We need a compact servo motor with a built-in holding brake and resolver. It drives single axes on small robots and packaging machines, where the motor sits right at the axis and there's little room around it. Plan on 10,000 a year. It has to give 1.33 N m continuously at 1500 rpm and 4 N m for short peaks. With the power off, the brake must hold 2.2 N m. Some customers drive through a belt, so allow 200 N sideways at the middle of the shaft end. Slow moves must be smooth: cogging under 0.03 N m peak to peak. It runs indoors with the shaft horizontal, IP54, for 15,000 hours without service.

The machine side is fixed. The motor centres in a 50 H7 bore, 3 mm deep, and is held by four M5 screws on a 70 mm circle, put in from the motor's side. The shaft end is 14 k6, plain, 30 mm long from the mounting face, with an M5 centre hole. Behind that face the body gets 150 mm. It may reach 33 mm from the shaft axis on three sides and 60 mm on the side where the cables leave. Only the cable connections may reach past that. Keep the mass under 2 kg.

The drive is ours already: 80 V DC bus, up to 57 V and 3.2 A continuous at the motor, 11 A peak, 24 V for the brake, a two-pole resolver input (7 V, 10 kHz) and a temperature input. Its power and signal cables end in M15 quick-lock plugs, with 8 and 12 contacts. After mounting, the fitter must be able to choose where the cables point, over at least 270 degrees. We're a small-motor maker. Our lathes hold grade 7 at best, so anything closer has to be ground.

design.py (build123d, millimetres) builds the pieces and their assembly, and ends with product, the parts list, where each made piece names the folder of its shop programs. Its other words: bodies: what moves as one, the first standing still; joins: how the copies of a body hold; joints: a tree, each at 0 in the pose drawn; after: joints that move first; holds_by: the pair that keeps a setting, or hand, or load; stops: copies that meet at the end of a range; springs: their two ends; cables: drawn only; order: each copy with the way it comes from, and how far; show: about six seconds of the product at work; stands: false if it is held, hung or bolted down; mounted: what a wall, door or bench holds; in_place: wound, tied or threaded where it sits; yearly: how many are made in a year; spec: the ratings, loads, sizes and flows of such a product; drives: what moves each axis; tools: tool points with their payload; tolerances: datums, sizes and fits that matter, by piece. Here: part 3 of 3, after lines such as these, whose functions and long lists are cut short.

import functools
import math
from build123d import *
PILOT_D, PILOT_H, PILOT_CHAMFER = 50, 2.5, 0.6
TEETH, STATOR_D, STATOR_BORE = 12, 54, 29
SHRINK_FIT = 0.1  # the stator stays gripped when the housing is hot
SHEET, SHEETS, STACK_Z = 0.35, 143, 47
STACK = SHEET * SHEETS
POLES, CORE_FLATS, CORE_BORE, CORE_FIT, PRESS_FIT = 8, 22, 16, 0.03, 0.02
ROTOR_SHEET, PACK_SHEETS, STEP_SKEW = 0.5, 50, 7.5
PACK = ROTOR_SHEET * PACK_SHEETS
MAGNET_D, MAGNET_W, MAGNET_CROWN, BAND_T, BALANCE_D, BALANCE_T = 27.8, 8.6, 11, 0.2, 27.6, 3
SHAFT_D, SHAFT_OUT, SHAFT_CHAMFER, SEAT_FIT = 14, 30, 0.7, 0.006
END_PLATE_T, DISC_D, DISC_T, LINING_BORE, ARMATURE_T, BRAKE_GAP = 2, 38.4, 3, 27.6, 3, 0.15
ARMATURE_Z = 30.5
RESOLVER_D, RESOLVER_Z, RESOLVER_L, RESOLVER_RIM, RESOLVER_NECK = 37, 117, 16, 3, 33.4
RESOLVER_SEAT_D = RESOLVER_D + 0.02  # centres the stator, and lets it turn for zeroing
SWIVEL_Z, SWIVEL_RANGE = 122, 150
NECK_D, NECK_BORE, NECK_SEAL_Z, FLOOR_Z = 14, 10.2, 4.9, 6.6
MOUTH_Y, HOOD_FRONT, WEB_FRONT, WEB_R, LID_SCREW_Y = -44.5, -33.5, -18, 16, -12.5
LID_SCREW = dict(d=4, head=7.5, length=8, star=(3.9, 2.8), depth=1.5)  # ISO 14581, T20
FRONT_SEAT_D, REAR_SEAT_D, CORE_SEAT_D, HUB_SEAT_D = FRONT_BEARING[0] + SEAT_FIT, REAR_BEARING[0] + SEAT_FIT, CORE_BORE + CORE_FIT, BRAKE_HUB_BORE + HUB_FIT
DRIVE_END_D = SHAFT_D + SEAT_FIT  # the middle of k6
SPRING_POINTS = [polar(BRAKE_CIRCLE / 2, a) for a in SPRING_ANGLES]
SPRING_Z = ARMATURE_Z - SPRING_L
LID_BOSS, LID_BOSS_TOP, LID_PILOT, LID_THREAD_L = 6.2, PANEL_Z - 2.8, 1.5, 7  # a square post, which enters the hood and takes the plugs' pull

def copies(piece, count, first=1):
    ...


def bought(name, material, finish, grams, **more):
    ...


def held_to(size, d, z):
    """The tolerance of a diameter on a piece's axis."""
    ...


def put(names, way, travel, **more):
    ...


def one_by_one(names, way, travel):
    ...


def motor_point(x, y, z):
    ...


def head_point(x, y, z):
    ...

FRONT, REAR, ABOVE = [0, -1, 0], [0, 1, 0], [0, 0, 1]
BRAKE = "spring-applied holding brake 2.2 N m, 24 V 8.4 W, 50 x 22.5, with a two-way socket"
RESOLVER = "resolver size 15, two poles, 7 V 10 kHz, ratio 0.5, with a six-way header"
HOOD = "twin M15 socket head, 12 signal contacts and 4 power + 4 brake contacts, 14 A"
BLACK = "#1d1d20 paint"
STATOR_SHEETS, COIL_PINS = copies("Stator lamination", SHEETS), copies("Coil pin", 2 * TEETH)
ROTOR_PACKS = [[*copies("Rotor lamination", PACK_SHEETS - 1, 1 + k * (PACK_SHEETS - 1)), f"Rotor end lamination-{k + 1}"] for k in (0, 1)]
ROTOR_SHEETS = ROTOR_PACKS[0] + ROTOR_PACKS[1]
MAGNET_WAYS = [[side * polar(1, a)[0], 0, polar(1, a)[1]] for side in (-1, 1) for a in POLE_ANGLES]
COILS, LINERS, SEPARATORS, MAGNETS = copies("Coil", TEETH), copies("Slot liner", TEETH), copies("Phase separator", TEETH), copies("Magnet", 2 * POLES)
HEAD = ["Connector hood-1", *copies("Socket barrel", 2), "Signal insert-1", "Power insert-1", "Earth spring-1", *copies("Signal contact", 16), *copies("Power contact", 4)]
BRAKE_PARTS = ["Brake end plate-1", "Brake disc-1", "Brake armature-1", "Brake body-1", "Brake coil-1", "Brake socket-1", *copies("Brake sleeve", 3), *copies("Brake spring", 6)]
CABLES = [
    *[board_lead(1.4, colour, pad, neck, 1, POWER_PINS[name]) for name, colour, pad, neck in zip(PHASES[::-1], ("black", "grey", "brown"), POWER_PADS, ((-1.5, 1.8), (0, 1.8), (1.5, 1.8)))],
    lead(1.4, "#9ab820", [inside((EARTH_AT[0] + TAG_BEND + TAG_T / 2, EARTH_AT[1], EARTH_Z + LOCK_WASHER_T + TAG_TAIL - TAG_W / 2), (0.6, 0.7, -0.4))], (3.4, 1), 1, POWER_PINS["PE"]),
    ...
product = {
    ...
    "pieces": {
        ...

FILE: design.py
        "Rear bearing outer ring": {"bought": "BEARING 6000", "clearance": "C3", "finish": "steel"},
        "Shaft circlip": bought("shaft circlip DIN 471 15 x 1, groove 14.3 x 1.1", "spring steel", "blackened spring steel", 0.72, flexible=True),
        "Bore circlip": bought("bore circlip DIN 472 32 x 1.2, groove 33.7 x 1.3", "spring steel", "blackened spring steel", 2.3, flexible=True),
        "Preload washer": bought("wave spring washer for bearing 6000, 25.6 x 21.4 x 0.3, 40 N", "spring steel", "bright steel", 0.37, flexible=True),
        "Key": bought("parallel key DIN6885 A 4 x 4 x 8, steel C45", "steel C45", "bright steel", 0.9),
        "Brake end plate": bought(BRAKE, "mild steel S235", "zinc steel", 20),
        "Brake disc": bought(BRAKE, "friction lining", "#4a4038 plastic", 4),
        "Brake armature": bought(BRAKE, "mild steel S235", "nitrided grey steel", 38),
        "Brake body": bought(BRAKE, "mild steel S235", "zinc steel", 128),
        "Brake coil": bought(BRAKE, "copper", "copper", 33),
        "Brake socket": bought(BRAKE, "PPS-GF40", "black plastic", 1),
        "Brake sleeve": bought(BRAKE, "steel C45", "steel", 0.6),
        "Brake spring": bought(BRAKE, "spring steel", "steel", 0.25),
        "Tolerance ring": bought("tolerance ring 8.5 x 9.52 x 8", "stainless spring steel 301", "steel", 0.3),
        "Resolver rotor": bought(RESOLVER, "laminated silicon steel", "steel", 20),
        "Resolver stator": bought(RESOLVER, "laminated silicon steel", "steel", 41),
        "Resolver winding": bought(RESOLVER, "copper", "copper", 4),
        "Earth tag": bought("solder tag M3, tail bent up 90 deg", "brass, tinned", "tinned", 0.1),
        "Earth washer": bought("serrated lock washer DIN 6798 A 3.2, 6 x 0.4", "spring steel", "zinc steel", 0.06),
        # From here to the swivel's O-ring: one connector, bought as a kit. Its metal is nickel-plated and blackened outside only, so the faces that meet carry the earth.
        # Base and body come assembled, and are swivelled to bring each base screw behind the tail; here they go on one by one
        "Connector gasket": bought("flange gasket 22 x 22 x 0.5 for the twin connector", "rubber FKM", "black rubber", 0.3),
        "Connector base": bought("connector flange 22 x 22 with swivel neck", "zinc", BLACK, 9),
        "Connector body": bought("swivel body for the twin connector", "zinc", BLACK, 17,
                                 threads=[{"male": False, "d": 4, "pitch": 0.7, "from": [0, LID_SCREW_Y, LID_BOSS_TOP], "to": [0, LID_SCREW_Y, LID_BOSS_TOP - LID_THREAD_L]}]),
        "Hood seal": bought("moulded hood seal 0.5 for the twin connector", "rubber FKM", "black rubber", 0.2),
        "Connector hood": bought(HOOD, "zinc", "#26262b paint", 20),
        "Socket barrel": bought(HOOD, "brass", "nickel", 7),
        "Signal insert": bought(HOOD, "PBT-GF30 V0", "#0f6a1e plastic", 2),
        "Power insert": bought(HOOD, "PBT-GF30 V0", "#d4500f plastic", 2.5),
        "Signal contact": bought(HOOD, "brass", "gold", 0.06),
        "Power contact": bought(HOOD, "brass", "gold", 0.18),
        "Earth spring": bought(HOOD, "phosphor bronze", "nickel", 0.05),
        "Swivel washer": bought("wave spring washer 17.6 x 14.4 x 0.6, 150 N", "spring steel", "bright steel", 0.38, flexible=True),
        "Swivel circlip": bought("snap ring circlip for a 14 shaft, groove 13.4 x 1.1", "spring steel", "blackened spring steel", 0.5, flexible=True),
        "Swivel O-ring": {"bought": "ORING 12x1"},
        "Housing O-ring": {"bought": "ORING 53x1"},
        "Dowel": {"bought": "ISO2338 2.5x10"},
        "Brake screw": {"bought": "ISO7380 M3x30"},
        "Clamp screw": {"bought": "ISO4762 M2.5x6"},
        "Earth screw": {"bought": "ISO4762 M3x5"},
        "Base screw": {"bought": "ISO4762 M2x6", "finish": "blackened steel"},
        "Cover screw": {"bought": "ISO10642 M3x10", "finish": "blackened steel"},
        "Hood screw": bought("countersunk hexalobular screw ISO 14581 M4 x 8, with a sealing coat under its head", "steel", "blackened steel", 0.9,
                             threads=[{"male": True, "d": 4, "pitch": 0.7, "from": [0, 0, -2], "to": [0, 0, -LID_SCREW["length"]]}]),
    },
    "tolerances": {
        "Housing": {"features": [held_to("JS7", STATOR_D - SHRINK_FIT, STACK_Z + STACK / 2)]},
        "Stator lamination": {"features": [held_to([-0.04, 0.04], STATOR_D, SHEET / 2)]},
        **{sheet: {"features": [held_to([-0.035, 0.02], CORE_BORE, ROTOR_SHEET / 2)]} for sheet in ("Rotor lamination", "Rotor end lamination")},
        "Balance ring": {"features": [held_to("JS7", CORE_BORE, BALANCE_T / 2)]},
        "Shaft": {"features": [held_to("js6", CORE_SEAT_D, STACK_Z + PACK), held_to([-0.005, 0.006], DRIVE_END_D, -SHAFT_OUT / 4)]},
        "Front flange": {"features": [held_to("h7", PILOT_D, -PILOT_H / 2)]},
        "Rear block": {"features": [held_to("JS7", RESOLVER_SEAT_D, RESOLVER_Z + RESOLVER_RIM / 2)]},
    },
    "bodies": {
        "frame": ["Housing-1"],
        "rotor": ["Shaft-1", *ROTOR_SHEETS, *MAGNETS, *copies("Balance ring", 2), *copies("Magnet band", 2), "Front bearing inner ring-1", "Rear bearing inner ring-1", "Shaft circlip-1", "Bearing spacer-1",
                  "Key-1", "Brake hub-1", "Brake disc-1", "Resolver spacer-1", "Tolerance ring-1", "Resolver rotor-1"],  # the disc also floats along its splines by half the brake's gap
        "armature": ["Brake armature-1"],
        "head": ["Connector body-1", "Hood seal-1", "Hood screw-1", *HEAD],
    },
    "joins": [
        *[[a, b, "weld"] for a, b in zip(STATOR_SHEETS, STATOR_SHEETS[1:])],  # three laser seams along the whole stack, listed sheet to sheet
        *[[sheet, "Housing-1", "press"] for sheet in STATOR_SHEETS],
        *[[a, b, "press"] for pack in ROTOR_PACKS for a, b in zip(pack, pack[1:])],  # peg in pit
        *[[sheet, "Shaft-1", "press"] for sheet in ROTOR_SHEETS],
        *[[ring, "Shaft-1", "press"] for ring in copies("Balance ring", 2)],
        # Each magnet is held by 215 mm2 of epoxy on the edges of 50 sheets; only the bond at its end, to the ring, is listed
        *[[magnet, f"Balance ring-{1 + k // POLES}", "glue"] for k, magnet in enumerate(MAGNETS)],
        *[[f"Magnet band-{1 + k // POLES}", magnet, "glue"] for k, magnet in enumerate(MAGNETS)],
        *[[coil, part, "glue"] for coil, liner, separator in zip(COILS, LINERS, SEPARATORS) for part in (liner, separator)],  # the impregnating resin also bonds liners, insulators and stack
        *[["Lead sleeve-1", insulator, "glue"] for insulator in copies("End insulator", 2)],
        *[[pin, "End insulator-2", "press"] for pin in COIL_PINS], *[[pin, "End insulator-1", "press"] for pin in copies("Brake pin", 2)],
        *[[pin, part, "solder"] for k, pin in enumerate(COIL_PINS) for part in (COILS[k // 2], "Ring board-1")],
        *[[part, "Ring board-1", "solder"] for part in ("Thermistor-1", "Power header-1", "Signal header-1")],
        ["Power plug-1", "Power header-1", "press"], ["Signal plug-1", "Signal header-1", "press"], ["Resolver plug-1", "Resolver stator-1", "press"],
        *[[pin, "Housing-1", "press"] for pin in copies("Dowel", 2)],
        ["Front bearing inner ring-1", "Shaft-1", "press"], ["Rear bearing inner ring-1", "Shaft-1", "press"], ["Front bearing outer ring-1", "Front flange-1", "press"],
        ["Key-1", "Shaft-1", "press"], ["Brake hub-1", "Shaft-1", "press"], ["Tolerance ring-1", "Shaft-1", "press"], ["Resolver rotor-1", "Tolerance ring-1", "press"],
        ["Front bearing seal-1", "Front bearing outer ring-1", "press"], ["Rating label-1", "Housing-1", "glue"],
    ],
    "joints": [
        {"name": "shaft", "type": "hinge", "on": "frame", "moves": "rotor", "at": motor_point(0, 0, 0), "axis": FRONT, "after": {"brake": BRAKE_GAP}},
        {"name": "brake", "type": "slide", "on": "frame", "moves": "armature", "at": motor_point(0, 0, ARMATURE_Z), "axis": FRONT, "range": [0, BRAKE_GAP]},
        {"name": "swivel", "type": "hinge", "on": "frame", "moves": "head", "at": head_point(0, 0, NECK_SEAL_Z), "axis": ABOVE, "range": [-SWIVEL_RANGE, SWIVEL_RANGE], "holds_by": ["Swivel washer-1", "Connector body-1"]},
    ],
    "stops": [
        {"joint": "brake", "at": 0, "between": ["Brake armature-1", "Brake disc-1"]},
        {"joint": "brake", "at": BRAKE_GAP, "between": ["Brake armature-1", "Brake body-1"]},
        *[{"joint": "swivel", "at": end, "between": ["Connector body-1", "Connector base-1"]} for end in (-SWIVEL_RANGE, SWIVEL_RANGE)],
    ],
    "springs": [{"copy": copy, "from": ["frame", motor_point(*p, SPRING_Z)], "to": ["armature", motor_point(*p, ARMATURE_Z)]} for copy, p in zip(copies("Brake spring", 6), SPRING_POINTS)],

    "drives": [{"joint": "shaft", "by": ["Coil-1", "Magnet-1"], "rated": 1.33, "peak": 4, "speed": 9000, "brake": True}],
    "tools": [{"on": "Shaft-1", "at": motor_point(0, 0, -SHAFT_OUT / 2), "payload_kg": 20}],
    "cables": CABLES,
    # The stator's stack is built to length, a sheet more or less. Wound, it is impregnated with its pins capped, and goes into the painted housing at 180 C.
    # The tolerance ring goes on the bare rotor. For it, and later for the resolver's rotor, the shaft's drive end stands on the anvil, so no bearing takes the push.
    # The brake is slid on by hand, released by 24 V at its socket, and turned until its disc takes the hub's teeth in plain view; only then is the flange pressed on.
    # The hood comes with its leads, whose three plugs and tag drop through neck and port. They are plugged in from the open rear.
    # Tie, brake, clamp, base and cover screws are set with threadlocker, which isn't listed as a join
    "order": [
        {"group": "board", "steps": [{"put": ["Ring board-1"]}, put("Thermistor-1", FRONT, 4), put(["Power header-1", "Signal header-1"], REAR, 4)]},
        {"group": "stator", "steps": [
            {"put": STATOR_SHEETS[:1]}, *one_by_one(STATOR_SHEETS[1:], REAR, 2),
            put("End insulator-1", FRONT, 5), put("End insulator-2", REAR, 5), put(copies("Brake pin", 2), FRONT, 7), put(COIL_PINS, REAR, 7), put(LINERS, REAR, 60),
            *[{"put": [coil], "in_place": "wound"} for coil in COILS], put(SEPARATORS, REAR, 62), put("Lead sleeve-1", ABOVE, 3), put("@board", REAR, 7)]},
        *[{"group": name, "steps": [{"put": pack[:1]}, *one_by_one(pack[1:], way, 2)]} for name, pack, way in zip(("front pack", "rear pack"), ROTOR_PACKS, (REAR, FRONT))],  # in the die
        {"group": "rotor", "steps": [
            {"put": ["Shaft-1"]}, put("Balance ring-1", REAR, 92), put("@front pack", REAR, 88), put("@rear pack", REAR, 64),
            *[put(magnet, way, 5) for magnet, way in zip(MAGNETS, MAGNET_WAYS)], put("Balance ring-2", REAR, 38), *[{"put": [band], "in_place": "wound"} for band in copies("Magnet band", 2)],
            put("Key-1", ABOVE, 12), put("Brake hub-1", FRONT, 75), put("Bearing spacer-1", FRONT, 66),
            put(["Rear bearing inner ring-1", "Rear bearing outer ring-1"], REAR, 30), put("Tolerance ring-1", REAR, 12)]},
        {"group": "sealed bearing", "steps": [{"put": ["Front bearing inner ring-1", "Front bearing outer ring-1"]}, put("Front bearing seal-1", FRONT, 3)]},  # as its maker delivers it
        {"group": "front shield", "steps": [{"put": ["Front flange-1"]}, put("Housing O-ring-1", REAR, 12), put("@sealed bearing", REAR, 15), put("Bore circlip-1", REAR, 6)]},
        {"group": "drive end", "steps": [
            {"put": ["@rotor"]}, put(BRAKE_PARTS, FRONT, 72), put("@front shield", FRONT, 48), put("Shaft circlip-1", FRONT, 36), put(copies("Brake screw", 3), REAR, 35)]},
        {"group": "rear end", "steps": [{"put": ["Rear block-1"]}, put("Housing O-ring-2", FRONT, 6), put("Preload washer-1", FRONT, 12)]},
        {"put": ["Housing-1"]}, put("Dowel-1", FRONT, 8), put("Dowel-2", REAR, 8), put("@stator", REAR, 80), put("@rear end", REAR, 12), put("@drive end", FRONT, 130), put(copies("Tie screw", 4), FRONT, 120),
        put("Connector gasket-1", ABOVE, 3), put("Connector base-1", ABOVE, 5), put(copies("Base screw", 4), ABOVE, 15), put("Swivel O-ring-1", ABOVE, 8),
        put("Connector body-1", ABOVE, 12), put("Swivel washer-1", ABOVE, 14), put("Swivel circlip-1", ABOVE, 14), put("Hood seal-1", ABOVE, 20), put(HEAD, ABOVE, 20), put("Hood screw-1", ABOVE, 10),
        put(["Power plug-1", "Signal plug-1"], REAR, 27), put("Earth washer-1", REAR, 12), put("Earth tag-1", REAR, 12), put("Earth screw-1", REAR, 18),
        put("Resolver spacer-1", REAR, 22), put(["Resolver rotor-1", "Resolver stator-1", "Resolver winding-1"], REAR, 18),
        put(copies("Resolver clamp", 3), REAR, 15), put(copies("Clamp screw", 3), REAR, 20), put("Resolver plug-1", REAR, 13),
        put("Cover gasket-1", REAR, 3), put("Rear cover-1", REAR, 5), put(copies("Cover screw", 4), REAR, 12), put("Rating label-1", [1, 0, 0], 3),
    ],
    "show": [
        {"move": {"swivel": 90}, "seconds": 1}, {"move": {"brake": BRAKE_GAP}, "seconds": 0.3}, {"move": {"shaft": 1080}, "seconds": 2}, {"move": {"shaft": 720}, "seconds": 1},
        {"move": {"brake": 0}, "seconds": 0.3}, {"move": {"swivel": -90}, "seconds": 1.2}, {"move": {"swivel": 0}, "seconds": 0.8},
    ],
    "stands": False,
    "mounted": ["Front flange-1"],
    "spec": {"grams": 1700, "volts": 57, "watts": 209, "ip": 54, "mates": [["Front flange-1", "PCD 70"], ["Shaft-1", "M5"]],
             "loads": [{"joint": "shaft", "newton_metres": 4}, {"on": "Shaft-1", "newtons": 200, "way": [0, 0, -1], "at": motor_point(0, 0, -SHAFT_OUT / 2)}]},
}
